Hi, our rack customers want to store pallets deep and still reach every lane on every level without forklifts. I'd like you to design a four-way pallet shuttle, meaning it runs along the lanes and along the cross aisle, plus the lift platform that takes it between levels with its load. The first package includes one storey of lift shaft, two landings and a short piece of cross aisle with one crossing. Later shafts may go up to 30 m, so the principle has to extend. We expect about 200 sets a year. It's a mid-priced product: cost matters, but so does uptime.

Pallets are 1200 x 1000 mm, up to 1200 kg loaded, with the 1200 side across the lane. The lanes hold them along the outer 100 mm at each side, undersides 156 mm above the running rails. The shaft takes one pallet position on the rack's grid: uprights 90 mm wide, 1432 mm between centres, 1310 mm over their outer faces, holes every 75 mm. Running levels are 302.5 and 2252.5 mm above a flat floor, and we can't dig a pit. Keep the shuttle under 1150 mm long and under 320 kg, so our service hoist can take it.

It should do 1.4 m/s empty and 1 m/s loaded in both directions, and take no more than 3 s to pick up a pallet or change direction. The lift should do 0.9 m/s without a pallet and 0.4 m/s with one, and stop within 4 mm of the rails. One failed lift drive must not drop the load. Nobody rides on it, but people work nearby, so we need stop buttons at both ends of the shuttle. It must run 8 hours on a charge, from -15 to 45 °C. Site chargers are for 51.2 V packs; the lift gets a 400 V, 32 A supply.

## Design

**What the pallet and the floor leave free**

The pallets' ledges leave a tunnel 1000 mm wide and 156 mm high above the rail. Everything that drives, lifts and steers must fit in it. The shuttle is 972 mm wide over its side rollers. With its decks down it stands 137 mm above the rail: 125 mm of body and 12 mm of ground clearance. A stroke of 35 mm brings the decks to 172 mm. That leaves 19 mm under a stored pallet and 16 mm under a carried one.

The second squeeze is below the lift. At the lower landing, only 302.5 mm separates rail and floor. I put the platform's rails 142 mm above its underside. A 100 mm buffer on a 10 mm base plate then fits, with 52 mm of free overrun. Rails 200 mm up would leave no room for that buffer.

The loads are 11.8 kN on the decks, about 14.5 kN on the wheels with a 280 kg shuttle, and 18.2 kN on the lift with shuttle and platform (1860 kg x 9.81; the 380 kg in it for the platform hold no reserve, so the platform must be weighed).

**Climbing or hoisting**

A chain hoist with a counterweight needs a machine above the top level and a free channel for the weight. The platform's flanks pass the side ties with only 33 mm to spare, and each added storey would move the machine. So the platform climbs four fixed racks.

Two larger motors, each with a cross shaft to two racks, would need fewer drives. If one brake failed, though, the other would hold the platform at one edge only, and the guide rollers would have to carry the tilt. Four motors, one in each corner, also keep shafts out of the trough where the shuttle stands.

Each 4 kW motor gives 12.7 N m. Through 20:1 and about 92 % efficiency that is 234 N m, or 5.85 kN at the pinion's 40 mm radius. An even share of the load is 4.55 kN. With the loaded shuttle standing 50 mm off the middle, the worse pair takes about 5.0 kN each. Each 36 N m brake holds 36 x 20 / 0.04 = 18 kN, so any three add up to nearly three times the full load. With one gone, the worst-placed of the others takes about 10 kN with the shuttle parked, but about 14.6 kN while a loaded one rolls on. A 25 N m brake would hold only 12.5 kN. The reducer's emergency rating of 800 N m covers the brake's 720 N m.

The tooth force also pushes pinion and rack apart. In each corner, two rollers on the back of the guide plate hold the mesh, and two on its edge hold the platform sideways. Reducer, pinion and rollers sit on one milled 30 mm plate, so that plate fixes the mesh. Pinions are case-hardened 16MnCr5; racks are C45, which can be induction-hardened.

**Turning a corner without turning**

Steered wheels would keep one set of wheels. But a 110 x 40 mm wheel sweeps a 117 mm circle as it swivels, on a 50 mm rail, and its flange would foul the crossing. I use two sets of eight wheels. The aisle set hangs on two carriers that move 35 mm: the first 10 mm reach the rail and the last 25 mm lift the shuttle off its lane wheels.

Lane wheels stand in pairs 113 mm apart, so one carries while the other crosses a rail gap. Only the outer four have flanges. These are 4 mm thick and pass through 12 mm gaps in the aisle rails' treads. All eight aisle wheels have flanges.

Each direction has one 1.5 kW motor, a 10:1 hollow-shaft reducer, a hexagon shaft and two closed spur gearboxes. Chains would need regular tensioning behind the covers. In the lane, 4.8 N m x 12 / 0.055 m gives about 950 N after losses. Rolling resistance at 2 % takes 290 N, and the rest accelerates a loaded shuttle at 0.45 m/s².

**Lifting four points in step**

Hydraulics would fit the height, but cold oil at -15 °C and leaks onto goods count against them. Jack and wheel change each use four cranks of 20 mm throw. One hexagon shaft turns two of them, and coupling rods turn the other two. The levers stand at right angles to the throws. Over the 122° of swing they stay at least 29° out of line with the rods; in line, a rod could not drive its far crank.

The jack needs 11.8 kN x 0.02 m = 236 N m, and the loaded wheel change 290 N m before friction, about 385 N m by estimate. A 750 W motor, a 100:1 reducer and a 38:17 gear stage give 430 N m, limited by the reducer.

Each deck is an 8 mm S355 strip with a 12 mm doubler between its yokes. Bending stress peaks just beyond the doubler's end, at 134 N m / 1600 mm³ = 84 MPa. Without the doubler, the middle would see about 200 MPa. S355 yields at 355 MPa, but the weld at the doubler's end still needs a fatigue sum.

On the platform the pallet stays on two rests when the decks sink. Each rest lies on a 40 mm square bar, which sees 814 N m / 10,670 mm³ = 76 MPa.

**Making 200 sets**

At this volume, most flat and bent parts are laser-cut, and frames are sawn tube, welded. The uprights are punched and roll-formed from galvanised coil. Gearbox halves are milled from S355 plate; castings would need patterns and still need boring. The shuttle's bulkheads are milled 6061 aluminium, which saves about 7.5 kg each against steel. Paired parts are lined up and their dowel holes reamed through both, so shafts line up without tight position tolerances between the pieces.

Tyres are moulded: 16 a set, or 3200 a year, justify two moulds. The TPU is moulded straight onto the C45 hubs. The four dark corner pods are sintered PA12.

Motors, reducers, bearings, drives, battery, sensors and safety controllers are bought.

**Power and permission to move**

The shuttle's harness is tied to a sheet-metal bridge above the cam shafts. Only the aisle motor's leads flex, because that motor moves with its carrier. The platform is fed by one hanging cable, clipped at the middle side tie.

Two level switches 54 mm apart must both see a 60 mm flag, which happens only within 3 mm of the level. Only then, with the lift's torque off, may the shuttle cross. The lift leaves only after the shuttle reports its lane drive locked.

**Assembly and service**

On the shuttle, the floor takes the low electrics, the lane drive and the two crank drives first. Bulkheads with their cranks are built on the bench and set on dowels, then come walls, carriers, wheels, electronics and covers. In the shaft, the uprights stand first, the platform is lowered between them, and the posts with their racks come in from the sides. Eight screws free the top cover; the 21 kg battery has four more and two handles.

**Check against the brief**

- Tunnel under pallets: met for a flat pallet, 972 mm wide, 137 mm down and 172 mm up. Sag eats into the 19 and 16 mm gaps: how far do your loaded pallets bend? On its aisle wheels the shuttle stands 25 mm higher, so ledges must end before a crossing.
- Length: met, 1024 of 1150 mm over the stop buttons, one at each end.
- Shuttle mass: 270 to 280 kg by estimate; to be weighed.
- Upright grid, levels, no pit: met. Uprights are 90 mm wide, 1432 mm between centres and 1310 mm over their outer faces, with holes every 75 mm; rails lie at 302.5 and 2252.5 mm, and the base plates stand on the floor.
- One pallet position: missed. The side ties reach about 50 mm past the uprights into both next positions. On the left, switch cables reach about 100 mm and the control cabinet about 355 mm, so no pallet fits there on the lower level. The cabinet must move to the shaft's fence, and the switches need shorter bodies, and both they and their boxes angled plugs. The ties leave about 20 of the next pallets' 71 mm side gap; is that enough?
- Travel speed: met by calculation. In the lane, 1.6 m/s empty needs 3330 rpm of the motor's 4000; 1.2 m/s loaded needs 2500. In the aisle, at 10:1, the same speeds need 2780 and 2080.
- Pick-up within 3 s: met by calculation, 122° in about 1.5 s at rated speed, plus ramps.
- Direction change within 3 s: the same swing, but to be tested loaded, since its friction is an estimate.
- Lift speed: met by calculation, 1 m/s without a pallet at 4775 of 5000 rpm, and 0.5 m/s loaded.
- Landing within 4 mm: 3 mm by switch spacing; switching scatter to be tested. The flag sits at the rear, so the front edge's sag under an arriving shuttle must be worked out too.
- One failed lift drive: met for holding by calculation, also while a loaded shuttle rolls on. If its trailing inner wheels carry alone at the platform's edge, 0.33 m off the middle, a single brake sees about 14.6 kN against its 18 (18.2 / 2 + 14.5 x 0.33 / 0.87, the pinions' spacing). The brakes must also stay under the 20 kN the reducer takes (800 N m / 0.04 m), and force and fit are to be tested. There is no separate safety gear. Nobody rides, but people work nearby, so this stays open until a risk assessment shows whether the brakes suffice or one must be added. The shaft also needs a fence, with a gate that stops lift and shuttle. For work beneath the platform, each set comes with four props: steel tubes 114.3 x 3.6 mm, 1500 mm long, with an 80 mm pad on top. They slip over the pit buffers onto the base plates and carry the ends of the cross beams.
- 8 hours: 51.2 V x 40 Ah allows 256 W on average; to be tested.
- -15 to 45 °C: to be tested. Lithium iron phosphate should not be charged below freezing, so chargers belong somewhere warmer.
- Supply: met, about 10 kW for a loaded lift, of the 22 kVA that 400 V and 32 A give.
- Chargers: the pack's 51.2 V match; do yours keep to the charging contact's 40 A?
- Taller shafts: the principle extends, but the 2550 mm racks are not a whole number of tooth pitches, so a rack joint is still to be designed. Buckling of a 30 m shaft and its longer hanging cable are to be worked out.
- Cost: not costed.
- Uptime: not shown; the lives of tyres, bearings, gears and racks need working out.

One weak spot remains. The rail ends at the shaft are open, so only the interlock keeps a shuttle from driving out. Each landing needs a stop across its rails that only the platform opens, and the platform one that only a landing opens, both able to hold a loaded shuttle. The platform's has only 38 mm in front of a parked shuttle (600 - 50 - 512), so its fit is to be checked. The lane buffers are meant for 0.5 m/s, not full speed. So the lane drive has safely limited speed, like the lift's drives, which keeps the shuttle to that all the way between crossing and platform. The lift's own motion controller is still to be chosen.

The model that follows doesn't yet have the stops, the fence and its gate, the props, the cabinet's new place, the shorter switches and angled plugs, the lift's controller or a rack joint. The stops, gate, props, cabinet and switches, the test of the brakes and the decision on safety gear, all hold up its release.

design.py (build123d, millimetres) builds the pieces and their assembly, and ends with product, the parts list, where each made piece names the folder of its shop programs. Its other words: bodies: what moves as one, the first standing still; joins: how the copies of a body hold; joints: a tree, each at 0 in the pose drawn; stops: copies that meet at the end of a range; loops: pins that close a linkage; couples: gears, screws, belts and cables; cables: drawn only; order: each copy with the way it comes from, and how far; show: about six seconds of the product at work; carries: the load of its use; yearly: how many are made in a year; spec: the ratings, loads, sizes and flows of such a product; drives: what moves each axis; tools: tool points with their payload; tolerances: datums, sizes and fits that matter, by piece. Part 1 of 6:

FILE: design.py
"""Four-way pallet shuttle on its rack-climbing lift platform, with one storey of shaft and a piece of cross aisle."""

from contextlib import contextmanager
from functools import cache
from math import acos, asin, atan2, copysign, cos, degrees, hypot, pi, radians, sin, sqrt, tan

from build123d import *


SIDES = (-1, 1)
CORNERS = [(sx, sy) for sy in SIDES for sx in SIDES]
PITCH = {3: 0.5, 4: 0.7, 5: 0.8, 6: 1, 8: 1.25, 10: 1.5, 12: 1.75, 20: 2.5}
CLEAR = {3: 3.4, 4: 4.5, 5: 5.5, 6: 6.6, 8: 9, 10: 11, 12: 13.5, 20: 22}
SINK = 2.24  # head of an ISO 10642 screw, in diameters
LEAD_IN, TIGHT, TIGHTER = 0.5, 0.02, 0.03  # chamfer of a seat; how much it is under its ring, N7 in steel and P7 in aluminium
RIVET_NUTS, RIVET_HEAD = {8: (11, 18), 10: (13, 22)}, 1.5  # outside and length
SET_SLOT = 15  # for M10 screws by which the posts are lined up
TUBE_WALL, POST_WALL = 4, 5
SKIN, SKIN_R = 2, 2  # all covers: thickness and inside bend radius

# ---- Shaft
FOOT_TOP, FOOT_T = 110, 10
FOOT_STUDS = [(-94, -15), (94, -15), (0, 263)]  # from the middle of the upright's face
PIT_BUFFER, PIT_BUFFER_AT = (100, 100, 12), (110, 102)  # diameter, height, stud; on the base plates, met 52 below the lower level
SHOE_H, SHOE_T, SHOE_Z, NUT_STRIP_T = 48, 6, 25, 12
ANCHORS = [(sx * 118, y) for sx in SIDES for y in (-58, 290)]
UPRIGHT_X, UPRIGHT_Y = 716, 655
UPRIGHT_W, UPRIGHT_T, UPRIGHT_L = 90, 2.5, 2550  # the shaft ends above the second level
UPRIGHT_SECTION = [(-33, 70), (-45, 70), (-45, 0), (-11, 0), (-6, 5), (6, 5), (11, 0), (45, 0), (45, 70), (33, 70)]
HOLE_PITCH, HOLE_ROW, HOLE_COUNT, SIDE_ROW = 75, 25, 33, 40
TIE_Z = (560, 1535, 2510)
TIE_X, TIE_H, TIE_W, TIE_T, TIE_PLATE_T = 765, 80, 45, 5, 8
POST_Y, POST_D, POST_W, POST_L, POST_BOLTS = 460, 100, 50, 2550, (-30, 30)
BAR_Y, BAR_D, BAR_W, BAR_FOOT, BAR_L = (-105, 325), 60, 25, FOOT_TOP + 10, 2465
SWITCH_Z, SWITCH_GAP, SWITCH_L, SWITCH_HOLE = (150, 400, 2135, 2400), 4, 60, 18.5  # lower limit, two slow-down switches, upper limit: they sense the platform's flank
FLAG_L, FLAG_X, FLAG_Y, FLAG_Z, LEVEL_PLAY = 60, 748, 386, 150, 3  # both level switches of a landing see the platform's flag only within this play
SWITCH_BRACKET_T, SWITCH_BRACKET_SCREWS, SWITCH_BOX, SWITCH_WAYS = 3, (-54, 54), (70, 30, 22), 5
BAND_Z, SWITCH_CABLE = (800, 1050, 1300, 1850, 2050), 6
GUIDE_X, GUIDE_W, GUIDE_T = 665, 100, 12  # inner edge of guide plate and rack
GUIDE_Y = POST_Y + POST_D / 2  # where guide plate, rack and post meet
RACK_M, RACK_W, RACK_H, RACK_L, RACK_GAPS = 4, 40, 40, 2550, 202
RACK_Z = FOOT_TOP + RACK_L / 2
RACK_SCREWS, RACK_SCREW_X = [440 * (k - 2.5) for k in range(6)], 25
POST_SCREWS, POST_SCREW_X = [720 * (k - 1.5) for k in range(4)], 75
STOP_Z, STOP_X, STOP_D, STOP_H, STOP_SCREWS = RACK_L / 2 - 50, 15, 50, 60, (-18, 18)
TOP_BUFFER, TOP_BUFFER_X = (50, 45, 10), 647  # diameter, height, stud; met 156 above the upper level
CLIP_Y, CLIP_REACH, MAINS_D = (270, 150), 19, 18
BEAM_H, BEAM_D, CONNECTOR_T = 60, 40, 5
FRONT_BEAMS, REAR_BEAMS = (222.5, 2172.5), (297.5, 2322.5)
WHEEL_X, WHEEL_W, FLANGE_GAP, FLANGE_PLAY, RAIL_W = 450, 40, 1, 2, 50
RAIL_X = WHEEL_X + WHEEL_W / 2 + FLANGE_GAP - FLANGE_PLAY - RAIL_W / 2
TREAD_T, TREAD_GAP = 10, 12  # the gaps let a lane wheel's flange cross an aisle rail
TREAD_L, AISLE_RAIL_H = RAIL_X + RAIL_W / 2 - 1, RAIL_W - TREAD_T
LEVELS = [z + BEAM_H / 2 + RAIL_W for z in FRONT_BEAMS]
STUB_Y, STUB_L, RAIL_GAP = 610, 162, 15
AISLE_GAUGE, AISLE_L, AISLE_LEG_X, PAD_T = 2 * RAIL_X, 1900, 520, 10  # one crossing of the aisle
AISLE_NEAR = -(STUB_Y + STUB_L + RAIL_GAP + RAIL_W / 2)
AISLE_Y = AISLE_NEAR - AISLE_GAUGE / 2
CROSSING_H, LEG_W, LEG_H, VENT_D = 80, 50, LEVELS[0] - RAIL_W - PAD_T, 12  # vents for the zinc bath
PAD_ANCHORS = [(0, sy * 45) for sy in SIDES]  # to both sides of the rail above, where a drill reaches the floor
CLEAT_T, CLEAT_END, CLEAT_SCREWS = 30, -1040, (-890, -1020)
STUB_PLATE, STUB_SCREWS, RAIL_EAR, EAR_SCREW = (160, BEAM_H, 5), (-55, 55), (40, 28, 5), 22
TAG, TAG_PLATE, TAG_PLATE_Y, TAG_PLATE_DOWN, TAG_SCREWS, TAG_SCREW_UP = (40, 20, 1), (110, 80), -1180, 40, (-42, 42), 11
READER_X, READER_Y = 400, TAG_PLATE_Y - AISLE_Y  # the shuttle's side reader stands over a tag on the crossing, and over another when parked on the platform
BUFFER_D, BUFFER_H, BUFFER_STUD, BUFFER_X, BUFFER_UP = 80, 40, 12, 388, 52  # they meet the shuttle at its roller arms, at the 0.5 m/s to which it slows there
END_STOP_REACH, END_STOP_T, END_STOP_W, END_STOP_R, END_RIB = 110, 10, 90, 20, 50
CABINET, CABINET_X, CABINET_Z, CABINET_PLATE_T = (260, 150, 450), -970, 1085, 6
PLUG_AT = (880, -40, 35)
CABINET_HOLES = [(x, z) for x in (-105, 105) for z in (-130, 130)]

# ---- Platform, from its underside
PLATFORM_Z, PLATFORM_W, PLATFORM_H, PLATFORM_END = 700, 1464, 288, 600
TROUGH_X, RIDGE_X, EAVE_Z, SKIRT_Z, SILL_Z = 497, 570, 262, 107, 42
CAP_X, CAP_CHAMFER, BULGE_Y, STEP_X = 648, 20, 372, (512, 574)
CROSS_Y, CROSS_W, CROSS_H, FRAME_X, CORNER_PAD_T = 553, 50, 120, 632, 12  # frame under the covers
BEAM_END = FRAME_X - CORNER_PAD_T
DECK_Z = SKIN + CROSS_H
INNER_Y = CROSS_Y - CROSS_W / 2
SIDE_BEAM, BAY_BEAM, BAY_BEAM_Y, BAY_SCREWS, CORNER_T = 60, 40, 235, (-150, 150), 30
RAIL_H, RAIL_SCREWS, RAIL_TAPER = 20, (-500, -170, 170, 500), (5, 40)
RAIL_TOP = DECK_Z + RAIL_H
PINION_TEETH, PINION_Z, PINION_W, PINION_HUB = 20, 160, 36, 17
PINION_R = RACK_M * PINION_TEETH / 2
PINION_Y = GUIDE_Y - (RACK_H - RACK_M) - PINION_R
LIFT_CUBE, LIFT_NECK, LIFT_PILOT, LIFT_PILOT_L, LIFT_BOLTS, LIFT_SHAFT, LIFT_RATIO = 130, 120, 100, 11, 50, 32, 20
ROLLER_D, ROLLER_W, ROLLER_PLAY, EDGE_PLAY = 30, 14, 0.1, 0.5
BACK_ROLLER_Y, BACK_ROLLER_Z = GUIDE_Y + GUIDE_T + ROLLER_PLAY + ROLLER_D / 2, (62, 225)  # two levels of each kind hold pitch and roll
EDGE_ROLLER_X, EDGE_ROLLER_Y, EDGE_ROLLER_Z = GUIDE_X - EDGE_PLAY - ROLLER_D / 2, GUIDE_Y + GUIDE_T + 2, (28, 250)
STUD_THREAD, STUD_CORE = 17, 20  # depths of a roller's blind hole
CORNER_Y, CORNER_Z, CORNER_TOP, CORNER_CBORE = (360, 575), (52, 226), 268, (18, 11)
CORNER_BOLTS = [(560, 20), (560, 108), (390, 72), (445, 72)]  # clear of rack and guide plate
REST_X, REST_Y, REST_T, REST_POST, REST_BEAM, BUFFER_POST = 522, 526, 10, (40, 50), 40, (60, 40)
STRIP_Z, STRIP_T, STRIP_H, STRIP_END, STRIP_PLAY, STRIP_FLARE, STRIP_SINK = 219, 10, 30, 556, 1, (4, 40), 2
SILL_SCREWS, SKIRT_SCREWS, CORNER_SKIRT_SCREWS, SIDE_SKIRT_SCREWS = (-330, -110, 110, 330), (-450, -150, 150, 450), (510, 548), (-300, 0, 300)
PAN_ROWS = (-470, -120, 120, 470)
PAN_SCREWS = [(sx * RAIL_X, y) for sx in SIDES for y in PAN_ROWS] + [(x, sy * BAY_BEAM_Y) for sy in SIDES for x in BAY_SCREWS]
BAR_WINDOW, BAR_SLOT = [(-203, 48), (203, 48), (217, 72), (-217, 72)], (394, 12)
CURTAIN_Y, CURTAIN_Z, CURTAIN, CURTAIN_SCREWS = 575, 207, (34, 112), 65
LIFT_DRIVE_X, LIFT_DRIVE_Y, LIFT_DRIVE_SCREWS = 686, 190, 60
JUNCTION_AT, JUNCTION, GLAND_AT, FEED_Z, FEED_D, FEEDS = (-200, 0), (200, 400, 100), (-390, 165), 78, 25, (-40, 0, 40)
JUNCTION_SCREWS = [(sx * 80, sy * 180) for sx, sy in CORNERS]
LIFT_RESISTOR, RESISTORS, RESISTOR_SCREWS, EARTH_AT = (450, 100, 50), [(170, -320), (170, 320)], (-210, 210), (-360, -BAY_BEAM_Y)
PAN_EARTH_AT = (-370, -100)
LIGHT_BOARD, LIGHT_HOLES, LIGHT_HOLE_Y, LED_Y, STANDOFF_H, BOARD_T = (400, 64), (-180, -60, 60, 180), 26, -20, 12, 1.6
BAR_LIGHT_Z, FACE_LIGHT_Z, DIFFUSER_T, MASK_T = 80, 70, 3, 2
FACE_PLUGS = {"left ranger": -78, "start": -50, "feed": -6, "pallet": 28, "stop": 53, "right ranger": 78}  # along the back of a face's board

# ---- Shuttle, from the middle of its underside
SHUTTLE_L, SHUTTLE_W, SHUTTLE_H, GROUND = 1000, 972, 125, 12
SHUTTLE_Y, SHUTTLE_Z = -50, PLATFORM_Z + RAIL_TOP + GROUND
STROKE = 35
FLOOR_T, WALL_IN, WALL_T, WALL_H = 5, 362, 12, 114  # chassis
WALL_OUT = WALL_IN + WALL_T
POD_T = 4
FACE_Y = SHUTTLE_L / 2 - POD_T
WALL_END = FACE_Y - SKIN
TONGUE, TONGUE_SCREWS = 120, (-100, 0, 100)  # where the floor reaches under the walls
BULK_IN, BULK_T, BULK_WAY = 298, 22, 20  # bulkheads
BULK_OUT, BULK_Y = BULK_IN + BULK_T, BULK_IN + BULK_T / 2
BULK_END_SCREWS, BULK_FOOT_SCREWS, BULK_DOWELS, STRAP_SCREWS = (22, 96), (-267.5, -140, -30, 85, 197, 267.5), (-185, 55), (-190, -40, 40, 190)
STRAP_DOWELS = (-115, -75, 75, 115)  # they take the 5.9 kN with which a loaded carrier's pins push its strap
STRAP_T, COVER_W, COVER_SEAM, COVER_SCREWS = 6, 506, 331, (-225, -120, 120, 225)
COVER_Z, COVER_ROW, FASCIA_ROW = WALL_H + STRAP_T, COVER_SEAM - 7, COVER_SEAM + 14  # the screws' tips clear the bulkhead
FACE_W = SHUTTLE_W - 8  # the side rollers stand 4 proud of pods and covers
FLANK_X, FLANK_Z, FLANK_POST_Z, COVER_POST_D = FACE_W / 2 - SKIN, (10, 117), 55, 12
ARM_Y, ARM_Z, ARM_T, ARM_ROLLER_Y, ARM_END_Y, POD_SCREWS = WALL_END - 45, 39, 15, 464, 482, (395, 428)
SIDE_ROLLER_X = TROUGH_X - STRIP_T - STRIP_PLAY - ROLLER_D / 2
WHEEL_D, RIM_D, FLANGE_D, FLANGE_T, FLANGE_LEAD, DISH = 110, 98, 124, 4, 3, 10  # wheels
WHEEL_IN = WHEEL_X - WHEEL_W / 2
FLANGE_Y, FLANGE_ROOM, WALL_RELIEF = WHEEL_IN + WHEEL_W + FLANGE_GAP + FLANGE_T / 2, (56, 16), 4  # walls and decks give way to the outer aisle wheels' flanges
LANE_Z, AISLE_Z = WHEEL_D / 2 - GROUND, WHEEL_D / 2 - 2
GEAR_M, WHEEL_TEETH, IDLER_TEETH, GEAR_W = 2, 36, 30, 14  # travel gears
CENTRES = GEAR_M * (WHEEL_TEETH + IDLER_TEETH) / 2
LANE_Y, LANE_PAIR = 326, 56.5  # middle of a pair of lane wheels, and half their distance
LANE_RISE = sqrt(CENTRES**2 - LANE_PAIR**2)
LANE_SHAFT_Y, LANE_SHAFT_Z = LANE_Y - 2 * LANE_PAIR, LANE_Z + LANE_RISE
AXLE_X = 168
AISLE_X = AXLE_X + CENTRES
AXLE_AF, CAM_AF, HEX_PLAY, END_PLAY = 18, 20, 0.15, 0.3
BEARING, WHEEL_BEARING, GEAR_JOURNAL = (25, 47, 12), (25, 62, 17), 25.01  # 6005 and 6305: bore, outside, width; a k6 seat
NEEDLE, CUP = (35, 47, 17), (30, 37, 16)  # RNA 4906, HK 3016
CASE_T, POCKET, CASE_LIP, WHEEL_LIP, CBORE = 27, 8, 41, 55, (14, 9)
STUB_FOOT, STUB_SINK = 54, 2  # an idler's stub stands in a recess
CASE_X = WALL_OUT + CASE_T  # where the two halves meet
LANE_CASE = dict(box=(-151, 101, -43, 71), wheels=[(-LANE_PAIR, 0), (LANE_PAIR, 0)], idlers=[(-2 * LANE_PAIR, LANE_RISE), (0, LANE_RISE)],
                 bolts=[(-135, -27), (91, -32), (80, 58), (-LANE_PAIR, 58)], dowels=[(0, -32), (50, 58)])
AISLE_CASE = dict(box=(-110, 110, -43, 43), wheels=[(-CENTRES, 0), (CENTRES, 0)], idlers=[(0, 0)],
                  bolts=[(sx * 100, sy * 33) for sx, sy in CORNERS], dowels=[(-31, -34), (31, -34)])
CARRIER_X, CARRIER_Z = 350, (10, 106)
DRIVE_ARM_X, DRIVE_ARM, MOUNT_Y, MOUNT_T, ARM_DOWELS = 131, (40, 20), 252, 10, (-14, 14)
TRAVEL_CUBE, TRAVEL_NECK, TRAVEL_BOLTS, TRAVEL_RATIO, LANE_DRIVE_X = 80, 75, 32, 10, -140
JACK_X, CHANGE_X, CAM_Z, THROW, LEVER_R = 300, 235, 50, 20, 48  # cranks
SWING = degrees(asin(STROKE / 2 / THROW))  # to each side of level
CRANK_D, CRANK_T, CRANK_Y = 62, 24, BULK_OUT + 1
CRANK_END = CRANK_Y + CRANK_T
LEVER_T, LEVER_HUB, LEVER_EYE, LEVER_AF, ROD_T, ROD_EYE = 10, 24, 13, 32, 8, 14
JACK_LEVER_Y = BULK_IN - 1
CHANGE_LEVER_Y = JACK_LEVER_Y - 22
CHEEK_X, CHEEK_W, CHEEK_Y, CHEEK_T, CHEEK_Z, CHEEK_FOOT = (JACK_X + CHANGE_X) / 2, 114, 233, 19, (6, 76), 24  # carries the cranks' inner bearings
CHEEK_ROW, CHEEK_SCREWS, CHEEK_DOWELS = 15, (-45, -15, 15, 45), (-30, 30)
CIRCLIP = (28.6, 1.5, 1.6)  # DIN 471 for 30: groove, thickness, width of the groove
CAM_M, CAM_TEETH, CAM_PINION_TEETH, CAM_GEAR_W, CAM_RATIO, CAM_RISE = 2.5, 38, 17, 32, 100, 3
CAM_REACH = sqrt((CAM_M * (CAM_TEETH + CAM_PINION_TEETH) / 2) ** 2 - CAM_RISE**2)
BRACKET_Y, BRACKET_T, BRACKET_SCREWS, BRACKET_DOWELS, LID_FOOT_SCREWS, LID_WALL_SCREWS = 119, 22, (-20, 15, 88), (-3, 55), (-20, 30), (38, 88)
BRACKET_D, LAND_FROM, PINION_ROOM, NEEDLE_LIP = BRACKET_T + CAM_GEAR_W + 1, 53, 62, 38
LID_Y = BRACKET_Y + BRACKET_D + BRACKET_T / 2
CAM_PILOT, CAM_BOLTS, CAM_SHAFT, CAM_SHAFT_L, CAM_BODY, CAM_BODY_L = 60, 35, 20, 50, 94, 130
YOKE_OFF, YOKE_W, YOKE_T, YOKE_SCREWS, YOKE_ROWS, YOKE_SLOT, YOKE_PLAY = 15, 58, 14, 18, 27, 14, 0.1
PIN_D, BUSH_D, BUSH_L, GUIDE_BLOCK = 20, 23, 15, (60, 32, 73)
GUIDE_BOLTS = [(-21.5, -20), (21.5, 20), (-21.5, 20), (21.5, -20)]
DECK_PIN_Y, DECK_GUIDE_Z, DECK_PIN_L, PIN_HEAD, CARRIER_PIN_X, CARRIER_GUIDE_Z, SPIGOT = 140, 72, 115, (30, 6), 75, 77, (14, 4.5)
DECK_PIN_X, CARRIER_PIN_Y = WALL_OUT + GUIDE_BLOCK[1] / 2, WALL_IN - GUIDE_BLOCK[1] / 2
DECK_X, DECK_W, DECK_T, DECK_END, NOSE, DECK_PAD = 331, 150, 8, 492, (4, 45), (84, 2)
DECK_UNDER = SHUTTLE_H - DECK_PAD[1] - DECK_T + STROKE
BUTTON_X, BUTTON_Z, PANEL_HOLE = 456, 86, 19.2
RANGER_X, RANGER_Z, RANGER, RANGER_SCREWS = 452, 28, (30, 16), 21
POD_OUTLINE = [(353, 17, 7), (FACE_W / 2, 17, 2), (FACE_W / 2, 110, 3), (392, 110, 2)]
FACE_WINDOW = [(-192, 14, 8), (192, 14, 8), (229, 87, 8), (-229, 87, 8)]
FACE_TOP, FACE_SEAM, PALLET_SENSOR_Y = 105, 430, 440
BATTERY, BATTERY_AT, POLES = (244, 350, 108), (29, 22), {"charge": -51, "data": -17, "minus": 17, "plus": 51}  # electrics
BATTERY_SCREWS, BATTERY_FOOT, COVER_PADS = [(sx * 111, sy * 164) for sx, sy in CORNERS], 5, [(-75, 0), (135, 0)]
CONTROLLER, CONTROLLER_AT, LID_T = (84, 190, 36), (-141, -150), 6
GASKET_L, GASKET_T, GASKET_ROOM = 170, 2, 1.4  # the lid seats on the case at both ends, and squeezes the foam by 30 %
CONTROL_BOARD, BOARD_Z = (68, 150), 10
BOARD_HOLES = [(sx * 29, sy * 70) for sx, sy in CORNERS]
LID_SCREWS = [(sx * 35, sy * 89.5) for sx, sy in CORNERS]
CONTROLLER_SCREWS, PORT_THREAD, PORT_H, PORT_FLANGE = (-88, 88), 16, 10, 4
PORTS = {name: (sx * 20, 24 * k - 30) for sx, names in zip(SIDES, (("charge", "front face", "supply", "safety", "rear bus"), ("left drives", "right drives", "contactor", "rear face", "battery")))
         for k, name in enumerate(names)}  # a socket in the lid over each plug of the board; the aisle motor's leads flex over its free end
DRIVE, DRIVE_Y, DRIVE_Z, EAR = (70, 94, 42), 58, 55, 7
DRIVE_SOCKETS = ("supply", "bus", "resistor", "encoder", "motor")
GROMMET_AT, GROMMET_D, BUTTON_WAY, BUTTON_WAY_D, FACE_WAY_Z = (-197, 82), 40, (412, 466), 12, 42
DUCT, DUCT_X = (15, 10), (100, 385)  # keeps the corners' leads off the aisle wheels
CONDUIT_Y, CONDUIT_ROOM = (BULK_IN - 2, WALL_OUT + 10), 4  # takes a face's cables through its bulkhead and its moving carrier
FLOOR_DUCT, FLOOR_DUCT_X, FLOOR_DUCT_Y = (25, 16), -115, (40, 170)  # under the lane motor
BRIDGE_Y, BRIDGE_TAB, BRIDGE_SCREWS = -224, -255, [(-236, 87), (-248, 87)]  # carries the harness from wall to wall
SHELVES = [(-354, -200, 66, -179), (-92, 208, 100, -157), (218, 354, 66, -179)]  # from, to, underside, free edge: over the cam shafts and the aisle drive
TIE_Y, TIE_BAND, HARNESS_TIES = (-213, -179), (4.8, 1.2), {"Harness tie": (16, (-208, -70, 40, 150, 272)), "Large harness tie": (22, (-292,))}  # height inside; places
LEAD_CLIPS = [((-WALL_IN, y, 72), "X") for y in (-60, -140)] + [((x, -BULK_IN, FACE_WAY_Z), "Y") for x in (-150, -100)]
TAG_READER, READER_WINDOW, READER_SCREWS, READERS = (30, 50, 14), 22, (-19, 19), {"middle": (0, 272), "side": (READER_X, READER_Y)}
FLOOR_UNITS = {  # length, width, height; place; whether it lies along y
    "Converter": ((100, 38, 55), (-334, -135), True), "Fuse holder": ((60, 28, 35), (201, -10), True), "Contactor": ((54, 38, 60), (201, -108), True),
    "Brake resistor": ((150, 28, 18), (-338, 25), True), "Charge guard": ((60, 28, 22), (-140, -272), False), "Charging contact": ((60, 48, 28), (-238, -206), False),
    "Safety controller": ((90, 44, 26), (-30, 222), False), "Radio module": ((70, 44, 22), (92, 222), False)}
FLOOR_SOCKETS = {"Contactor": 3, "Safety controller": 3}  # the others have two
PALLET, CARTON_H = (1200, 1000, 150), 227
MOTORS = {  # flange, pilot, bolt circle, screw, shaft, shaft length, body length
    "Lift": (130, 110, 145, 8, 24, 50, 250), "Travel": (80, 70, 90, 6, 19, 35, 180), "Cam": (80, 70, 90, 6, 19, 35, 165)}

S235, S355, DC01, C45, CASE_STEEL = "mild steel S235", "structural steel S355", "steel DC01", "steel C45", "case-hardening steel 16MnCr5"
SHAFT_STEEL, ALUMINIUM = "alloy steel 42CrMo4", "aluminium 6061-T6"
WHITE, DARK, PALE, ORANGE, BROWN = "#eceef0 paint", "#3a3f44 paint", "#cfd3d0 paint", "#e0521c paint", "#4a2426 paint"
ZINC, ZINC_PAINT, BLACK, BLACK_PAINT, BRIGHT = "zinc steel", "#aeb4b8 paint", "blackened steel", "#1e2022 paint", "steel"

# ================================================================ Sketches and features

PIECES = {}
AXES = {"X": Vector(1, 0, 0), "Y": Vector(0, 1, 0), "Z": Vector(0, 0, 1)}
ADD, CUT, KEEP = Mode.ADD, Mode.SUBTRACT, Mode.INTERSECT


def made(name, material, finish, **more):
    """Lists a piece that the shop makes."""
    PIECES[name] = dict(folder=name.lower().replace(" ", "_"), material=material, finish=finish, **more)
    return cache


def bought(name, sold_as, finish=None, grams=None, **more):
    """Lists a piece that is bought."""
    PIECES[name] = dict(bought=sold_as, **{k: v for k, v in dict(finish=finish, grams=grams, **more).items() if v})
    return cache


def thread(d, start, end, male=False, pitch=None):
    return {"male": male, "d": d, "pitch": pitch or PITCH[d], "from": list(start), "to": list(end)}


def across(axis, at):
    """The sketch plane square to an axis. Its coordinates are y, z for X; x, z for Y; x, y for Z."""
    return {"X": Plane.YZ.offset(at), "Y": Plane.XZ.offset(-at), "Z": Plane.XY.offset(at)}[axis]


def square(half):
    return [(sx * half, sy * half) for sx, sy in CORNERS]


def polar(r, angle):
    return r * cos(radians(angle)), r * sin(radians(angle))


def outline(corners):
    """A polygon; a third number rounds that corner."""
    if sum(a[0] * b[1] - a[1] * b[0] for a, b in zip(corners, corners[1:] + corners[:1])) < 0:
        corners = corners[::-1]
    with BuildSketch() as sketch:
        Polygon(*[c[:2] for c in corners], align=None)
        for u, v, r in [c for c in corners if len(c) > 2 and c[2]]:
            fillet(sketch.vertices().sort_by_distance((u, v, 0))[0], r)
    return sketch.sketch


def oblong(u0, u1, v0, v1, r=0):
    return outline([(u0, v0, r), (u1, v0, r), (u1, v1, r), (u0, v1, r)])


def panel(w, h, r=0, at=(0, 0)):
    return oblong(at[0] - w / 2, at[0] + w / 2, at[1] - h / 2, at[1] + h / 2, r)


def discs(d, centres=((0, 0),)):
    with BuildSketch() as sketch:
        with Locations(*centres):
            Circle(d / 2)
    return sketch.sketch


def slots(length, width, centres, angle=0):
    with BuildSketch() as sketch:
        with Locations(*centres):
            SlotOverall(length, width, rotation=angle)
    return sketch.sketch


def hexagon(af, angle=0):
    """Corners on the first axis, unless turned."""
    return outline([polar(af / sqrt(3), angle + 60 * k) for k in range(6)])


def tube(w, h, wall):
    with BuildSketch() as sketch:
        RectangleRounded(w, h, 1.5 * wall)
        RectangleRounded(w - 2 * wall, h - 2 * wall, 0.5 * wall, mode=CUT)
    return sketch.sketch


def folded(line, t=SKIN, r=SKIN_R):
    """The section of a bent sheet that lies to the left of the line."""
    ways = [(Vector(b) - Vector(a)).normalized() for a, b in zip(line, line[1:])]
    near, far = [], []
    for k, point in enumerate(line):
        a, b = ways[max(k - 1, 0)], ways[min(k, len(ways) - 1)]
        left = Vector(-a.Y - b.Y, a.X + b.X) * (t / (1 + a.dot(b)))
        turn = a.cross(b).Z
        radii = (r + t, r) if turn > 1e-6 else (r, r + t) if turn < -1e-6 else (0, 0)
        near.append((*point, radii[0]))
        far.append((point[0] + left.X, point[1] + left.Y, radii[1]))
    return outline(near + far[::-1])


def tooth_gaps(module, count):
    """The gaps of a spur gear of 20 degrees that has a tooth on the first axis."""
    pitch, involute = module * count / 2, lambda a: tan(a) - a
    base, root, tip = pitch * cos(radians(20)), pitch - 1.25 * module, pitch + module + 0.1
    half = lambda r: degrees((pi * module + backlash(module)) / (4 * pitch) - involute(radians(20)) + involute(acos(min(base / r, 1))))
    r_root = module * (0.38 if count > 20 else 0.46)
    low = max(base, root + r_root)
    floor = half(low) - degrees(r_root / root)
    with BuildSketch() as gap:
        with BuildLine():
            for side in SIDES:
                ThreePointArc(*[polar(r, side * half(r)) for r in (low, low + 0.4 * (tip - low), tip)])
                RadiusArc(polar(root, side * floor), polar(root + r_root, side * half(low)), side * r_root)
                if low > root + r_root:
                    Line(polar(root + r_root, side * half(low)), polar(low, side * half(low)))
            Polyline(polar(tip, -half(tip)), (tip + 1, 0), polar(tip, half(tip)))
            Line(polar(root, -floor), polar(root, floor))
        make_face()
    with BuildSketch() as sketch:
        with PolarLocations(0, count, 180 / count):
            add(gap.sketch)
    return sketch.sketch


def backlash(module):
    return 0.06 * module


def push(sketch, axis, a, b, mode=ADD):
    """Extrudes a sketch along an axis, from a to b."""
    extrude(across(axis, min(a, b)) * sketch, amount=abs(b - a), dir=AXES[axis], mode=mode)


def block(x0, x1, y0, y1, z0, z1, mode=ADD):
    with Locations(((x0 + x1) / 2, (y0 + y1) / 2, (z0 + z1) / 2)):
        Box(abs(x1 - x0), abs(y1 - y0), abs(z1 - z0), mode=mode)


def spin(profile, mode=ADD):
    """Revolves a profile of (radius, z) about Z."""
    revolve(Plane.XZ * outline(profile), Axis.Z, mode=mode)


def holes(d, axis, a, b, centres=((0, 0),)):
    push(discs(d, centres), axis, a, b, CUT)


def tapped(m, axis, face, depth, centres=((0, 0),)):
    """Blind threads from a face, depth signed, with the core hole three pitches deeper."""
    holes(m, axis, face, face + depth, centres)
    holes(round(m - PITCH[m], 1), axis, face, face + depth + 3 * PITCH[m] * depth / abs(depth), centres)


def mouths(d, wide, axis, face, depth, centres):
    """Opens holes at a face with a cone of 90 degrees."""
    with Locations(*[Plane(across(axis, face).from_local_coords(c), z_dir=AXES[axis] * (depth / abs(depth))).location for c in centres]):
        Cone(wide / 2, d / 2, (wide - d) / 2, align=(Align.CENTER, Align.CENTER, Align.MIN), mode=CUT)


def countersunk(m, axis, face, depth, centres):
    """Clearance holes from a face, depth signed, sunk for ISO 10642 heads."""
    holes(CLEAR[m], axis, face, face + depth, centres)
    mouths(CLEAR[m], SINK * m, axis, face, depth, centres)


def seat(d, axis, face, depth, centres=((0, 0),)):
    """Fitting bores from a face, depth signed, with a lead-in."""
    holes(d, axis, face, face + depth, centres)
    mouths(d, d + 2 * LEAD_IN, axis, face, depth, centres)


def rivet_holes(m, axis, face, depth, centres):
    """Holes in a tube's wall from a face, depth signed, sunk for the heads of rivet nuts."""
    d = RIVET_NUTS[m][0]
    holes(d, axis, face, face + depth, centres)
    mouths(d, d + RIVET_HEAD, axis, face, depth, centres)


def counterbored(axis, face, depth, centres, m=8, head=CBORE):
    """Clearance holes for cap screws from a face, depth signed."""
    holes(CLEAR[m], axis, face, face + depth, centres)
    holes(head[0], axis, face, face + head[1] * depth / abs(depth), centres)


def stud_holes(axis, face, way, centres):
    """Blind M12 threads for cam followers."""
    holes(12, axis, face, face + way * STUD_THREAD, centres)
    holes(round(12 - PITCH[12], 1), axis, face, face + way * STUD_CORE, centres)


# ================================================================ Shaft and aisle

UPRIGHT_HOLES = [HOLE_PITCH * (k + 1) for k in range(HOLE_COUNT)]
UPRIGHT_SLOT, UPRIGHT_SIDE_HOLE = (30, 10), 9


@made("Upright", "galvanised steel DX51D", ZINC)
def make_upright():
    with BuildPart() as part:
        push(folded(UPRIGHT_SECTION, UPRIGHT_T, UPRIGHT_T), "Z", 0, UPRIGHT_L)
        holes(CLEAR[10], "Y", 0, UPRIGHT_T, [(sx * HOLE_ROW, z) for sx in SIDES for z in [SHOE_Z, *UPRIGHT_HOLES]])
        push(slots(*UPRIGHT_SLOT, [(sx * HOLE_ROW, z + HOLE_PITCH / 2) for sx in SIDES for z in UPRIGHT_HOLES], 90), "Y", 0, UPRIGHT_T, CUT)
        holes(UPRIGHT_SIDE_HOLE, "X", -UPRIGHT_W / 2, UPRIGHT_W / 2, [(SIDE_ROW, z) for z in UPRIGHT_HOLES])
    return part.part


@made("Base plate", S235, ZINC)
def make_base_plate():
    """Wider under its pit buffer; turned over, it serves the other hand."""
    x, y = PIT_BUFFER_AT
    wide = x + PIT_BUFFER[0] / 2 + 5
    with BuildPart() as part:
        push(outline([(*c, 10) for c in ((-140, -80), (140, -80), (140, y - 70), (wide, y - 45), (wide, y + 45), (140, y + 70), (140, 315), (-140, 315))]), "Z", 0, FOOT_T)
        holes(20, "Z", 0, FOOT_T, FOOT_STUDS)
        holes(PIT_BUFFER[2], "Z", 0, FOOT_T, [PIT_BUFFER_AT])
        holes(14, "Z", 0, FOOT_T, ANCHORS)
    return part.part


@made("Foot plate", S235, ZINC_PAINT)
def make_foot_plate():
    """Cut away where the platform sinks past it onto the buffers; turned over, it serves the other hand."""
    with BuildPart() as part:
        push(outline([(-130, -45, 8), (130, -45, 8), (130, 43, 8), (48, 43, 4), (48, 72, 4), (36, 82, 4), (36, 280, 8), (-68, 280, 8), (-130, 140, 8)]), "Z", -FOOT_T, 0)
        holes(CLEAR[20], "Z", -FOOT_T, 0, FOOT_STUDS)
    return part.part


@made("Foot shoe", S235, ZINC_PAINT)
def make_foot_shoe():
    with BuildPart() as part:
        push(outline([(-UPRIGHT_W / 2, 0), (UPRIGHT_W / 2, 0), (UPRIGHT_W / 2, SHOE_H, 4), (-UPRIGHT_W / 2, SHOE_H, 4)]), "Y", -SHOE_T, 0)
        holes(CLEAR[10], "Y", -SHOE_T, 0, [(sx * HOLE_ROW, SHOE_Z) for sx in SIDES])
    return part.part


@made("Nut strip", S235, ZINC)
def make_nut_strip():
    """Lies inside an upright."""
    with BuildPart() as part:
        push(panel(22, 2 * HOLE_PITCH + 24, 3), "Z", 0, NUT_STRIP_T)
        holes(10, "Z", 0, NUT_STRIP_T, [(0, k * HOLE_PITCH) for k in (-1, 0, 1)])
    return part.part


@made("Side tie", S235, PALE)
def make_side_tie():
    with BuildPart() as part:
        push(folded([(TIE_W, TIE_H / 2), (0, TIE_H / 2), (0, -TIE_H / 2), (TIE_W, -TIE_H / 2)], TIE_T, TIE_T), "Y", -UPRIGHT_Y, UPRIGHT_Y)
        push(slots(SET_SLOT, CLEAR[10], [(sy * POST_Y + d, 0) for sy in SIDES for d in POST_BOLTS]), "X", 0, TIE_T, CUT)
        holes(10, "X", 0, TIE_T, [(sy * POST_Y, 0) for sy in SIDES])  # jack screws, by which the posts are lined up
        holes(5, "X", 0, TIE_T, [(y - CLIP_REACH, 0) for y in CLIP_Y])
        holes(CLEAR[8], "X", 0, TIE_T, [(y, 0) for y in BAR_Y])
    return part.part


@made("Tie plate", S235, PALE)
def make_tie_plate():
    inner, outer, half = -20, TIE_X + TIE_W - UPRIGHT_X - HOLE_ROW + 2, 112
    with BuildPart() as part:
        push(outline([(inner, -half, 3), (outer - 35, -half, 3), (outer, 30 - half, 3), (outer, half - 30, 3), (outer - 35, half, 3), (inner, half, 3)]), "Z", -TIE_PLATE_T / 2, TIE_PLATE_T / 2)
        push(slots(SET_SLOT, CLEAR[10], [(0, k * HOLE_PITCH) for k in (-1, 0, 1)]), "Z", -TIE_PLATE_T / 2, TIE_PLATE_T / 2, CUT)
    return part.part


@made("Guide post", S235, PALE)
def make_guide_post():
    with BuildPart() as part:
        push(tube(POST_W, POST_D, POST_WALL), "Z", 0, POST_L)
        rivet_holes(10, "X", POST_W / 2, -POST_WALL, [(d, z - FOOT_TOP) for d in POST_BOLTS for z in TIE_Z])
        for sy in SIDES:  # one face for each hand
            rivet_holes(8, "Y", sy * POST_D / 2, -sy * POST_WALL, [(0, RACK_L / 2 + z) for z in POST_SCREWS])
    return part.part


FLAG_LEVELS = [level - RAIL_TOP + FLAG_Z for level in LEVELS]  # the flag's middle with the platform at each landing
LEVEL_SWITCHES = [s * (FLAG_L / 2 - LEVEL_PLAY) for s in SIDES]


def upright_bar(switches=(), brackets=()):
    with BuildPart() as part:
        push(tube(BAR_W, BAR_D, TUBE_WALL), "Z", 0, BAR_L)
        rivet_holes(8, "X", BAR_W / 2, -TUBE_WALL, [(0, z - BAR_FOOT) for z in TIE_Z])
        for z in switches:
            holes(SWITCH_HOLE, "X", -BAR_W / 2, BAR_W / 2, [(0, z - BAR_FOOT)])
        for z in brackets:
            holes(5, "X", BAR_W / 2 - TUBE_WALL, BAR_W / 2, [(0, z + d - BAR_FOOT) for d in SWITCH_BRACKET_SCREWS])
            holes(4, "X", BAR_W / 2 - TUBE_WALL, BAR_W / 2, ears(SWITCH_BOX, (0, z - BAR_FOOT), True))
    return part.part


@made("Upright bar", S235, PALE)
def make_upright_bar():
    return upright_bar()


@made("Switch bar", S235, PALE)
def make_switch_bar():
    return upright_bar(SWITCH_Z, FLAG_LEVELS)


@made("Guide plate", C45, BLACK_PAINT)
def make_guide_plate():
    """The back roller runs on its face, the edge roller on its edge."""
    with BuildPart() as part:
        block(0, GUIDE_W, -GUIDE_T, 0, -RACK_L / 2, RACK_L / 2)
        countersunk(8, "Y", -GUIDE_T, GUIDE_T, [(RACK_SCREW_X, z) for z in RACK_SCREWS] + [(POST_SCREW_X, z) for z in POST_SCREWS])
        holes(10, "Y", -GUIDE_T, 0, [(STOP_X, s * STOP_Z + d) for s in SIDES for d in STOP_SCREWS])
    return part.part


@made("Rack", C45, BLACK_PAINT)
def make_rack():
    pitch, line, flank = pi * RACK_M, RACK_H - RACK_M, tan(radians(20))
    half = lambda y: (pitch / 2 + backlash(RACK_M) / 2) / 2 + (y - line) * flank
    root, edge = line - 1.25 * RACK_M, [(0, -RACK_L / 2), (RACK_H, -RACK_L / 2)]
    for k in range(RACK_GAPS):
        z = (k - (RACK_GAPS - 1) / 2) * pitch
        edge += [(RACK_H, z - half(RACK_H)), (root, z - half(root)), (root, z + half(root)), (RACK_H, z + half(RACK_H))]
    with BuildPart() as part:
        push(outline(edge + [(RACK_H, RACK_L / 2), (0, RACK_L / 2)]), "X", 0, RACK_W)
        tapped(8, "Y", 0, 16, [(RACK_SCREW_X, z) for z in RACK_SCREWS])
    return part.part


@made("Top stop", S235, BLACK)
def make_top_stop():
    """Holds a buffer over the platform's corner plate; turned over, it serves the other hand."""
    reach = TOP_BUFFER_X - GUIDE_X - STOP_X
    with BuildPart() as part:
        block(reach - TOP_BUFFER[0] / 2, STOP_X, -STOP_H / 2, STOP_H / 2, 0, STOP_D)
        holes(CLEAR[10], "Z", 0, STOP_D, [(0, d) for d in STOP_SCREWS])
        for s in SIDES:
            tapped(TOP_BUFFER[2], "Y", s * STOP_H / 2, -s * 14, [(reach, STOP_D / 2)])
    return part.part


@made("Rack beam", S355, ORANGE)
def make_rack_beam():
    with BuildPart() as part:
        push(tube(BEAM_D, BEAM_H, TUBE_WALL), "X", UPRIGHT_W / 2 + 1 - UPRIGHT_X, UPRIGHT_X - UPRIGHT_W / 2 - 1)
        holes(10, "Y", -BEAM_D / 2, TUBE_WALL - BEAM_D / 2, [(sx * RAIL_X + x, 0) for sx in SIDES for x in STUB_SCREWS])
    return part.part


CONNECTOR_HOLES = [(sx * HOLE_ROW, sy * HOLE_PITCH / 2) for sx, sy in CORNERS]


@made("Beam connector", S235, ORANGE)
def make_beam_connector():
    with BuildPart() as part:
        push(outline([(-85, -38, 4), (-50, -62, 4), (48, -62, 4), (48, 62, 4), (-50, 62, 4), (-85, 38, 4)]), "Z", -CONNECTOR_T / 2, CONNECTOR_T / 2)
        holes(CLEAR[10], "Z", -CONNECTOR_T / 2, CONNECTOR_T / 2, CONNECTOR_HOLES)
    return part.part


@made("Rail bracket", S235, ORANGE)
def make_rail_bracket():
    """Joins the lowest beam to its upright, and reaches out to the rail of the next lane."""
    with BuildPart() as part:
        push(outline([(-85, -38, 4), (-50, -62, 4), (60, -62, 4), (90, 30, 6), (214, 30, 4), (214, 216, 4), (165, 216, 8), (58, 135, 6), (58, 164, 4), (-56, 164, 4),
                      (-56, 38, 4), (-85, 38, 4)]), "Z", -CONNECTOR_T / 2, CONNECTOR_T / 2)
        holes(CLEAR[10], "Z", -CONNECTOR_T / 2, CONNECTOR_T / 2, CONNECTOR_HOLES + [(185, 120), (185, 185)])
        push(slots(*UPRIGHT_SLOT, [(sx * HOLE_ROW, 1.5 * HOLE_PITCH) for sx in SIDES], 90), "Z", -CONNECTOR_T / 2, CONNECTOR_T / 2, CUT)
    return part.part


@made("Rail stub", S235, ZINC_PAINT)
def make_rail_stub():
    with BuildPart() as part:
        push(tube(RAIL_W, RAIL_W, TUBE_WALL), "Y", -STUB_L, 0)
    return part.part


@made("Aisle rail", S235, ZINC)
def make_aisle_rail():
    with BuildPart() as part:
        push(tube(RAIL_W, AISLE_RAIL_H, TUBE_WALL), "X", -AISLE_L / 2, AISLE_L / 2)
        holes(10, "Y", -RAIL_W / 2, TUBE_WALL - RAIL_W / 2, [(sx * RAIL_X + s * (RAIL_W / 2 + EAR_SCREW), 0) for s, sx in CORNERS])
    return part.part


@made("Rail tread", S235, ZINC)
def make_rail_tread():
    with BuildPart() as part:
        block(-TREAD_L / 2, TREAD_L / 2, -RAIL_W / 2, RAIL_W / 2, -TREAD_T, 0)
    return part.part


@made("Crossing rail", S235, ZINC)
def make_crossing_rail():
    with BuildPart() as part:
        push(tube(RAIL_W, CROSSING_H, TUBE_WALL), "Y", (RAIL_W - AISLE_GAUGE) / 2, (AISLE_GAUGE - RAIL_W) / 2)
        holes(VENT_D, "Z", -CROSSING_H / 2, TUBE_WALL - CROSSING_H / 2, [(0, RAIL_W - AISLE_GAUGE / 2)])
        holes(VENT_D, "X", RAIL_W / 2 - TUBE_WALL, RAIL_W / 2, [(AISLE_GAUGE / 2 - RAIL_W, 0)])
        rivet_holes(10, "Z", -CROSSING_H / 2, TUBE_WALL, [(0, y - AISLE_Y) for y in CLEAT_SCREWS])
        holes(5, "X", -RAIL_W / 2, TUBE_WALL - RAIL_W / 2, [(READER_Y + y, CROSSING_H / 2 - TAG_PLATE_DOWN + TAG_SCREW_UP) for y in TAG_SCREWS])
    return part.part


@made("Tag plate", S235, ZINC)
def make_tag_plate():
    """Holds a tag under the shuttle's side reader: one beside the crossing, and one in the platform."""
    length, width = TAG_PLATE
    half, root, top = TAG_SCREWS[1] + 8, SKIN + SKIN_R, TAG_SCREW_UP + 8
    side = [(0, half), (-root - 6, half), (-root - 16, width / 2, 5), (-length, width / 2 - 8, 5)]
    with BuildPart() as part:
        push(folded([(-length, -SKIN), (0, -SKIN), (0, top)]), "Y", -half, half)
        push(outline(side + [(c[0], -c[1], *c[2:]) for c in side[::-1]]), "Z", -SKIN, top, KEEP)
        holes(CLEAR[5], "X", -SKIN, 0, [(y, TAG_SCREW_UP) for y in TAG_SCREWS])
    return part.part


@made("Aisle leg", S235, ZINC)
def make_aisle_leg():
    with BuildPart() as part:
        push(tube(LEG_W, LEG_W, TUBE_WALL), "Z", 0, LEG_H)
        holes(VENT_D, "X", LEG_W / 2 - TUBE_WALL, LEG_W / 2, [(0, LEG_H - 15)])
    return part.part


@made("Leg pad", S235, ZINC)
def make_leg_pad():
    with BuildPart() as part:
        push(panel(80, 130, 8), "Z", 0, PAD_T)
        holes(14, "Z", 0, PAD_T, [(0, 0), *PAD_ANCHORS])
    return part.part


@made("Rail cleat", S355, ORANGE)
def make_rail_cleat():
    """Bolted under a crossing rail, with which it spans from the rack beam to the far legs."""
    with BuildPart() as part:
        block(-RAIL_W / 2, RAIL_W / 2, CLEAT_END, -UPRIGHT_Y, -CLEAT_T, 0)
        holes(CLEAR[10], "Z", -CLEAT_T, 0, [(0, y) for y in CLEAT_SCREWS])
    return part.part


END_STOP_BACK, END_STOP_TOP, END_STOP_TOE = -END_STOP_REACH - END_STOP_T, RAIL_W + BUFFER_UP + BUFFER_D / 2, 15


@made("End stop", S355, ZINC)
def make_end_stop():
    """Closes the lane beyond the aisle."""
    line = [(END_STOP_BACK, END_STOP_TOP), (END_STOP_BACK, -END_STOP_T), (END_STOP_TOE, -END_STOP_T)]
    with BuildPart() as part:
        push(folded(line, END_STOP_T, END_STOP_R), "X", -END_STOP_W / 2, END_STOP_W / 2)
        holes(BUFFER_STUD, "Y", END_STOP_BACK, -END_STOP_REACH, [(0, RAIL_W + BUFFER_UP)])
    return part.part


@made("End stop rib", S355, ZINC)
def make_end_stop_rib():
    """Runs round the outside of an end stop."""
    back, under, top = END_STOP_BACK, -END_STOP_T, END_STOP_TOP - 10
    with BuildPart() as part:
        push(outline([(back, top), (back, under, END_STOP_R + END_STOP_T), (END_STOP_TOE, under), (END_STOP_TOE, under - END_RIB, 6), (back - END_RIB, under - END_RIB, 70),
                      (back - END_RIB, RAIL_W, 20), (back - 10, top, 4)]), "X", -END_STOP_T / 2, END_STOP_T / 2)
    return part.part


CABINET_BOLT_X = -UPRIGHT_X - HOLE_ROW - CABINET_X


@made("Cabinet plate", S235, PALE)
def make_cabinet_plate():
    with BuildPart() as part:
        push(oblong(-122, CABINET_BOLT_X + 18, -150, 150, 6), "Y", 0, CABINET_PLATE_T)
        push(panel(150, 200, 20), "Y", 0, CABINET_PLATE_T, CUT)
        holes(6, "Y", 0, CABINET_PLATE_T, CABINET_HOLES)
        holes(CLEAR[10], "Y", 0, CABINET_PLATE_T, [(CABINET_BOLT_X, s * HOLE_PITCH) for s in SIDES])
    return part.part


# ================================================================ Platform

ROOF = (PLATFORM_H - EAVE_Z) / (PLATFORM_W / 2 - RIDGE_X)
COVER_LINE = [(PLATFORM_W / 2, SKIRT_Z), (PLATFORM_W / 2, EAVE_Z), (RIDGE_X, PLATFORM_H), (TROUGH_X, PLATFORM_H), (TROUGH_X, DECK_Z + 4)]
SIDE_BEAM_X = BEAM_END - SIDE_BEAM / 2
ALL_SKIRT_SCREWS = [*SKIRT_SCREWS, *[sx * x for sx in SIDES for x in CORNER_SKIRT_SCREWS]]

@made("Cross beam", S355, DARK)
def make_cross_beam():
    with BuildPart() as part:
        push(tube(CROSS_W, CROSS_H, TUBE_WALL), "X", -BEAM_END, BEAM_END)
        holes(4, "Z", CROSS_H / 2 - TUBE_WALL, CROSS_H / 2, [(x, 0) for x in SILL_SCREWS])
        holes(4, "Z", -CROSS_H / 2, TUBE_WALL - CROSS_H / 2, [(x, 0) for x in ALL_SKIRT_SCREWS])
        holes(FEED_D, "Y", -CROSS_W / 2, CROSS_W / 2, [(0, BAR_LIGHT_Z - SKIN - CROSS_H / 2)])  # the light bar's cable
    return part.part


@made("Long beam", S355, DARK)
def make_long_beam():
    with BuildPart() as part:
        push(tube(CROSS_W, CROSS_H, TUBE_WALL), "Y", -INNER_Y, INNER_Y)
        rivet_holes(8, "Z", CROSS_H / 2, -TUBE_WALL, [(0, y) for y in RAIL_SCREWS])
        holes(4, "Z", -CROSS_H / 2, TUBE_WALL - CROSS_H / 2, [(0, y) for y in PAN_ROWS])
        holes(FEED_D, "X", -CROSS_W / 2, CROSS_W / 2, [(y, FEED_Z - SKIN - CROSS_H / 2) for y in FEEDS])  # cable ways
        holes(5, "X", -CROSS_W / 2, TUBE_WALL - CROSS_W / 2, [(SHUTTLE_Y + READER_Y + y, CROSS_H / 2 + RAIL_H - TAG_PLATE_DOWN + TAG_SCREW_UP) for y in TAG_SCREWS])
    return part.part


@made("Side beam", S355, DARK)
def make_side_beam():
    with BuildPart() as part:
        push(tube(SIDE_BEAM, SIDE_BEAM, TUBE_WALL), "Y", -INNER_Y, INNER_Y)
        holes(4, "Z", -SIDE_BEAM / 2, TUBE_WALL - SIDE_BEAM / 2, [(0, y) for y in SIDE_SKIRT_SCREWS])
    return part.part


@made("Bay beam", S355, DARK)
def make_bay_beam():
    """Holds up the floor pan under the electrics."""
    with BuildPart() as part:
        push(tube(BAY_BEAM, BAY_BEAM, TUBE_WALL), "X", CROSS_W / 2 - RAIL_X, RAIL_X - CROSS_W / 2)
        holes(4, "Z", -BAY_BEAM / 2, TUBE_WALL - BAY_BEAM / 2, [(x, 0) for x in BAY_SCREWS])
    return part.part


@made("Corner pad", S355, DARK)
def make_corner_pad():
    """Closes a cross beam's end, and takes the screws of a corner plate."""
    end, notch, under = CROSS_Y + CROSS_W / 2, PINION_Y + LIFT_CUBE / 2 + 6, PINION_Z - LIFT_CUBE / 2 - 4
    with BuildPart() as part:
        push(outline([(CORNER_Y[0], SKIN), (end, SKIN), (end, DECK_Z), (notch, DECK_Z, 3), (notch, under, 3), (CORNER_Y[0], under, 6)]), "X", -CORNER_PAD_T / 2, CORNER_PAD_T / 2)
        holes(12, "X", -CORNER_PAD_T / 2, CORNER_PAD_T / 2, CORNER_BOLTS)
    return part.part


NOTCH_R = 8


def on_corner(hand, points):
    """From the platform's y and z to a corner plate's own, about the pinion."""
    return [(hand * (y - PINION_Y), z - PINION_Z, *r) for y, z, *r in points]


def corner_outline(hand, stock=0):
    """stock: what is left for the mill where the edge rollers stand."""
    (near, far), (low, high), notch = CORNER_Y, CORNER_Z, EDGE_ROLLER_Y - stock
    return outline(on_corner(hand, [(near, low, 10), (notch, low, NOTCH_R), (notch, SKIN), (far, SKIN), (far, CORNER_TOP), (notch, CORNER_TOP), (notch, high, NOTCH_R), (near, high, 10)]))


def corner_plate(hand):
    """Holds a reducer and the four rollers that keep its pinion in mesh; the unit is built on the bench."""
    with BuildPart() as part:
        push(corner_outline(hand), "Z", 0, CORNER_T)
        holes(LIFT_PILOT, "Z", 0, CORNER_T)
        counterbored("Z", CORNER_T, -CORNER_T, square(LIFT_BOLTS), 10, CORNER_CBORE)
        holes(CLEAR[12], "Z", 0, CORNER_T, on_corner(hand, CORNER_BOLTS))
        stud_holes("Z", CORNER_T, -1, on_corner(hand, [(BACK_ROLLER_Y, z) for z in BACK_ROLLER_Z]))
        stud_holes("X", hand * (EDGE_ROLLER_Y - PINION_Y), hand, [(z - PINION_Z, EDGE_ROLLER_X - FRAME_X) for z in EDGE_ROLLER_Z])
    return part.part


@made("Corner plate A", S355, DARK)
def make_corner_plate_a():
    return corner_plate(1)


@made("Corner plate B", S355, DARK)
def make_corner_plate_b():
    return corner_plate(-1)


REST_POST_H = PLATFORM_H - SKIN - REST_BEAM - DECK_Z


@made("Rest post", S355, DARK)
def make_rest_post():
    with BuildPart() as part:
        block(0, REST_POST[0], -REST_POST[1] / 2, REST_POST[1] / 2, 0, REST_POST_H)
        tapped(10, "Z", REST_POST_H, -20, [(REST_X - TROUGH_X - SKIN, 0)])
        tapped(8, "X", 0, 13.5, [(0, STRIP_Z - DECK_Z)])
    return part.part


@made("Rest beam", S355, DARK)
def make_rest_beam():
    """Carries a pallet rest from under the housing's top."""
    with BuildPart() as part:
        block(-REST_BEAM / 2, REST_BEAM / 2, -CROSS_Y, CROSS_Y, 0, REST_BEAM)
        holes(CLEAR[10], "Z", 0, REST_BEAM, [(0, sy * REST_Y) for sy in SIDES])
    return part.part


@made("Platform rail", C45, ZINC)
def make_platform_rail():
    """Its tapered ends lead the wheels' flanges in."""
    (wide, long), w = RAIL_TAPER, RAIL_W / 2
    side = [(w - wide, -PLATFORM_END), (w, long - PLATFORM_END), (w, PLATFORM_END - long), (w - wide, PLATFORM_END)]
    with BuildPart() as part:
        push(outline(side + [(-x, y) for x, y in side[::-1]]), "Z", 0, RAIL_H)
        countersunk(8, "Z", RAIL_H, -RAIL_H, [(0, y) for y in RAIL_SCREWS])
    return part.part


def strip_blank():
    """A guide strip before it is flared; its screws are sunk below the flare."""
    screw_holes = [(sy * REST_Y, 0) for sy in SIDES]
    with BuildPart() as part:
        block(-STRIP_T, 0, -STRIP_END, STRIP_END, -STRIP_H / 2, STRIP_H / 2)
        holes(CLEAR[8], "X", -STRIP_T, 0, screw_holes)
        mouths(CLEAR[8], SINK * 8 + 2 * STRIP_SINK, "X", -STRIP_T, STRIP_T, screw_holes)
    return part.part


@made("Guide strip", S235, ZINC)
def make_guide_strip():
    """The shuttle's side rollers run on it; the flare takes one in that arrives 4 aside."""
    wide, long = STRIP_FLARE
    with BuildPart() as part:
        add(strip_blank())
        for sy in SIDES:
            push(outline([(-STRIP_T, sy * (STRIP_END - long)), (wide - STRIP_T, sy * STRIP_END), (-STRIP_T, sy * STRIP_END)]), "Z", -STRIP_H / 2, STRIP_H / 2, CUT)
    return part.part


@made("Pallet rest", S235, WHITE)
def make_pallet_rest():
    with BuildPart() as part:
        push(oblong(-20, 40, -570, 570, 10), "Z", 0, REST_T)
        countersunk(10, "Z", REST_T, -REST_T, [(0, sy * REST_Y) for sy in SIDES])
    return part.part


@made("Side housing", DC01, WHITE)
def make_side_housing():
    end = PLATFORM_END - SKIN
    with BuildPart() as part:
        push(folded(COVER_LINE), "Y", -end, end)
        for sy in SIDES:  # room for rack and post, and the chamfered corner
            corner = [(CAP_X - 1, BULGE_Y), (PLATFORM_W, BULGE_Y), (PLATFORM_W, end), (CAP_X - CAP_CHAMFER - 1, end), (CAP_X - 1, end - CAP_CHAMFER)]
            push(outline([(x, sy * y) for x, y in corner]), "Z", 0, PLATFORM_H, CUT)
            push(panel(TOP_BUFFER[0] + 6, TOP_BUFFER[0] + 6, 4, (TOP_BUFFER_X, sy * (GUIDE_Y + GUIDE_T + STOP_D / 2))), "Z", EAVE_Z, PLATFORM_H, CUT)  # room for the top buffer
            push(panel(CURTAIN[0] + 1, CURTAIN[1] + 1, 3, (sy * CURTAIN_Y, CURTAIN_Z)), "X", TROUGH_X, TROUGH_X + SKIN, CUT)
        holes(CLEAR[4], "X", TROUGH_X, TROUGH_X + SKIN, [(sy * CURTAIN_Y, CURTAIN_Z + s * CURTAIN_SCREWS) for s, sy in CORNERS])
        holes(10, "X", TROUGH_X, TROUGH_X + SKIN, [(sy * REST_Y, STRIP_Z) for sy in SIDES])
        holes(12, "Z", PLATFORM_H - SKIN, PLATFORM_H, [(REST_X, sy * REST_Y) for sy in SIDES])
    return part.part


def housing_cap(side):
    """The front cap of the housing on that side; the rear caps are the same two, turned round."""
    roof = lambda x: PLATFORM_H - ROOF * (x - RIDGE_X)
    with BuildPart() as part:
        push(folded([(TROUGH_X, -PLATFORM_END), (CAP_X - CAP_CHAMFER, -PLATFORM_END), (CAP_X, CAP_CHAMFER - PLATFORM_END)]), "Z", 0, PLATFORM_H)
        push(outline([(TROUGH_X, SILL_Z), (STEP_X[0], SILL_Z), (STEP_X[1], SKIRT_Z), (CAP_X + 1, SKIRT_Z), (CAP_X + 1, roof(CAP_X + 1)), (RIDGE_X, PLATFORM_H),
                      (TROUGH_X, PLATFORM_H, SKIN + SKIN_R)]), "Y", -PLATFORM_END, 0, KEEP)
        if side < 0:
            mirror(about=Plane.YZ, mode=Mode.REPLACE)
    return part.part


@made("Right housing cap", DC01, WHITE)
def make_right_housing_cap():
    return housing_cap(1)


@made("Left housing cap", DC01, WHITE)
def make_left_housing_cap():
    return housing_cap(-1)
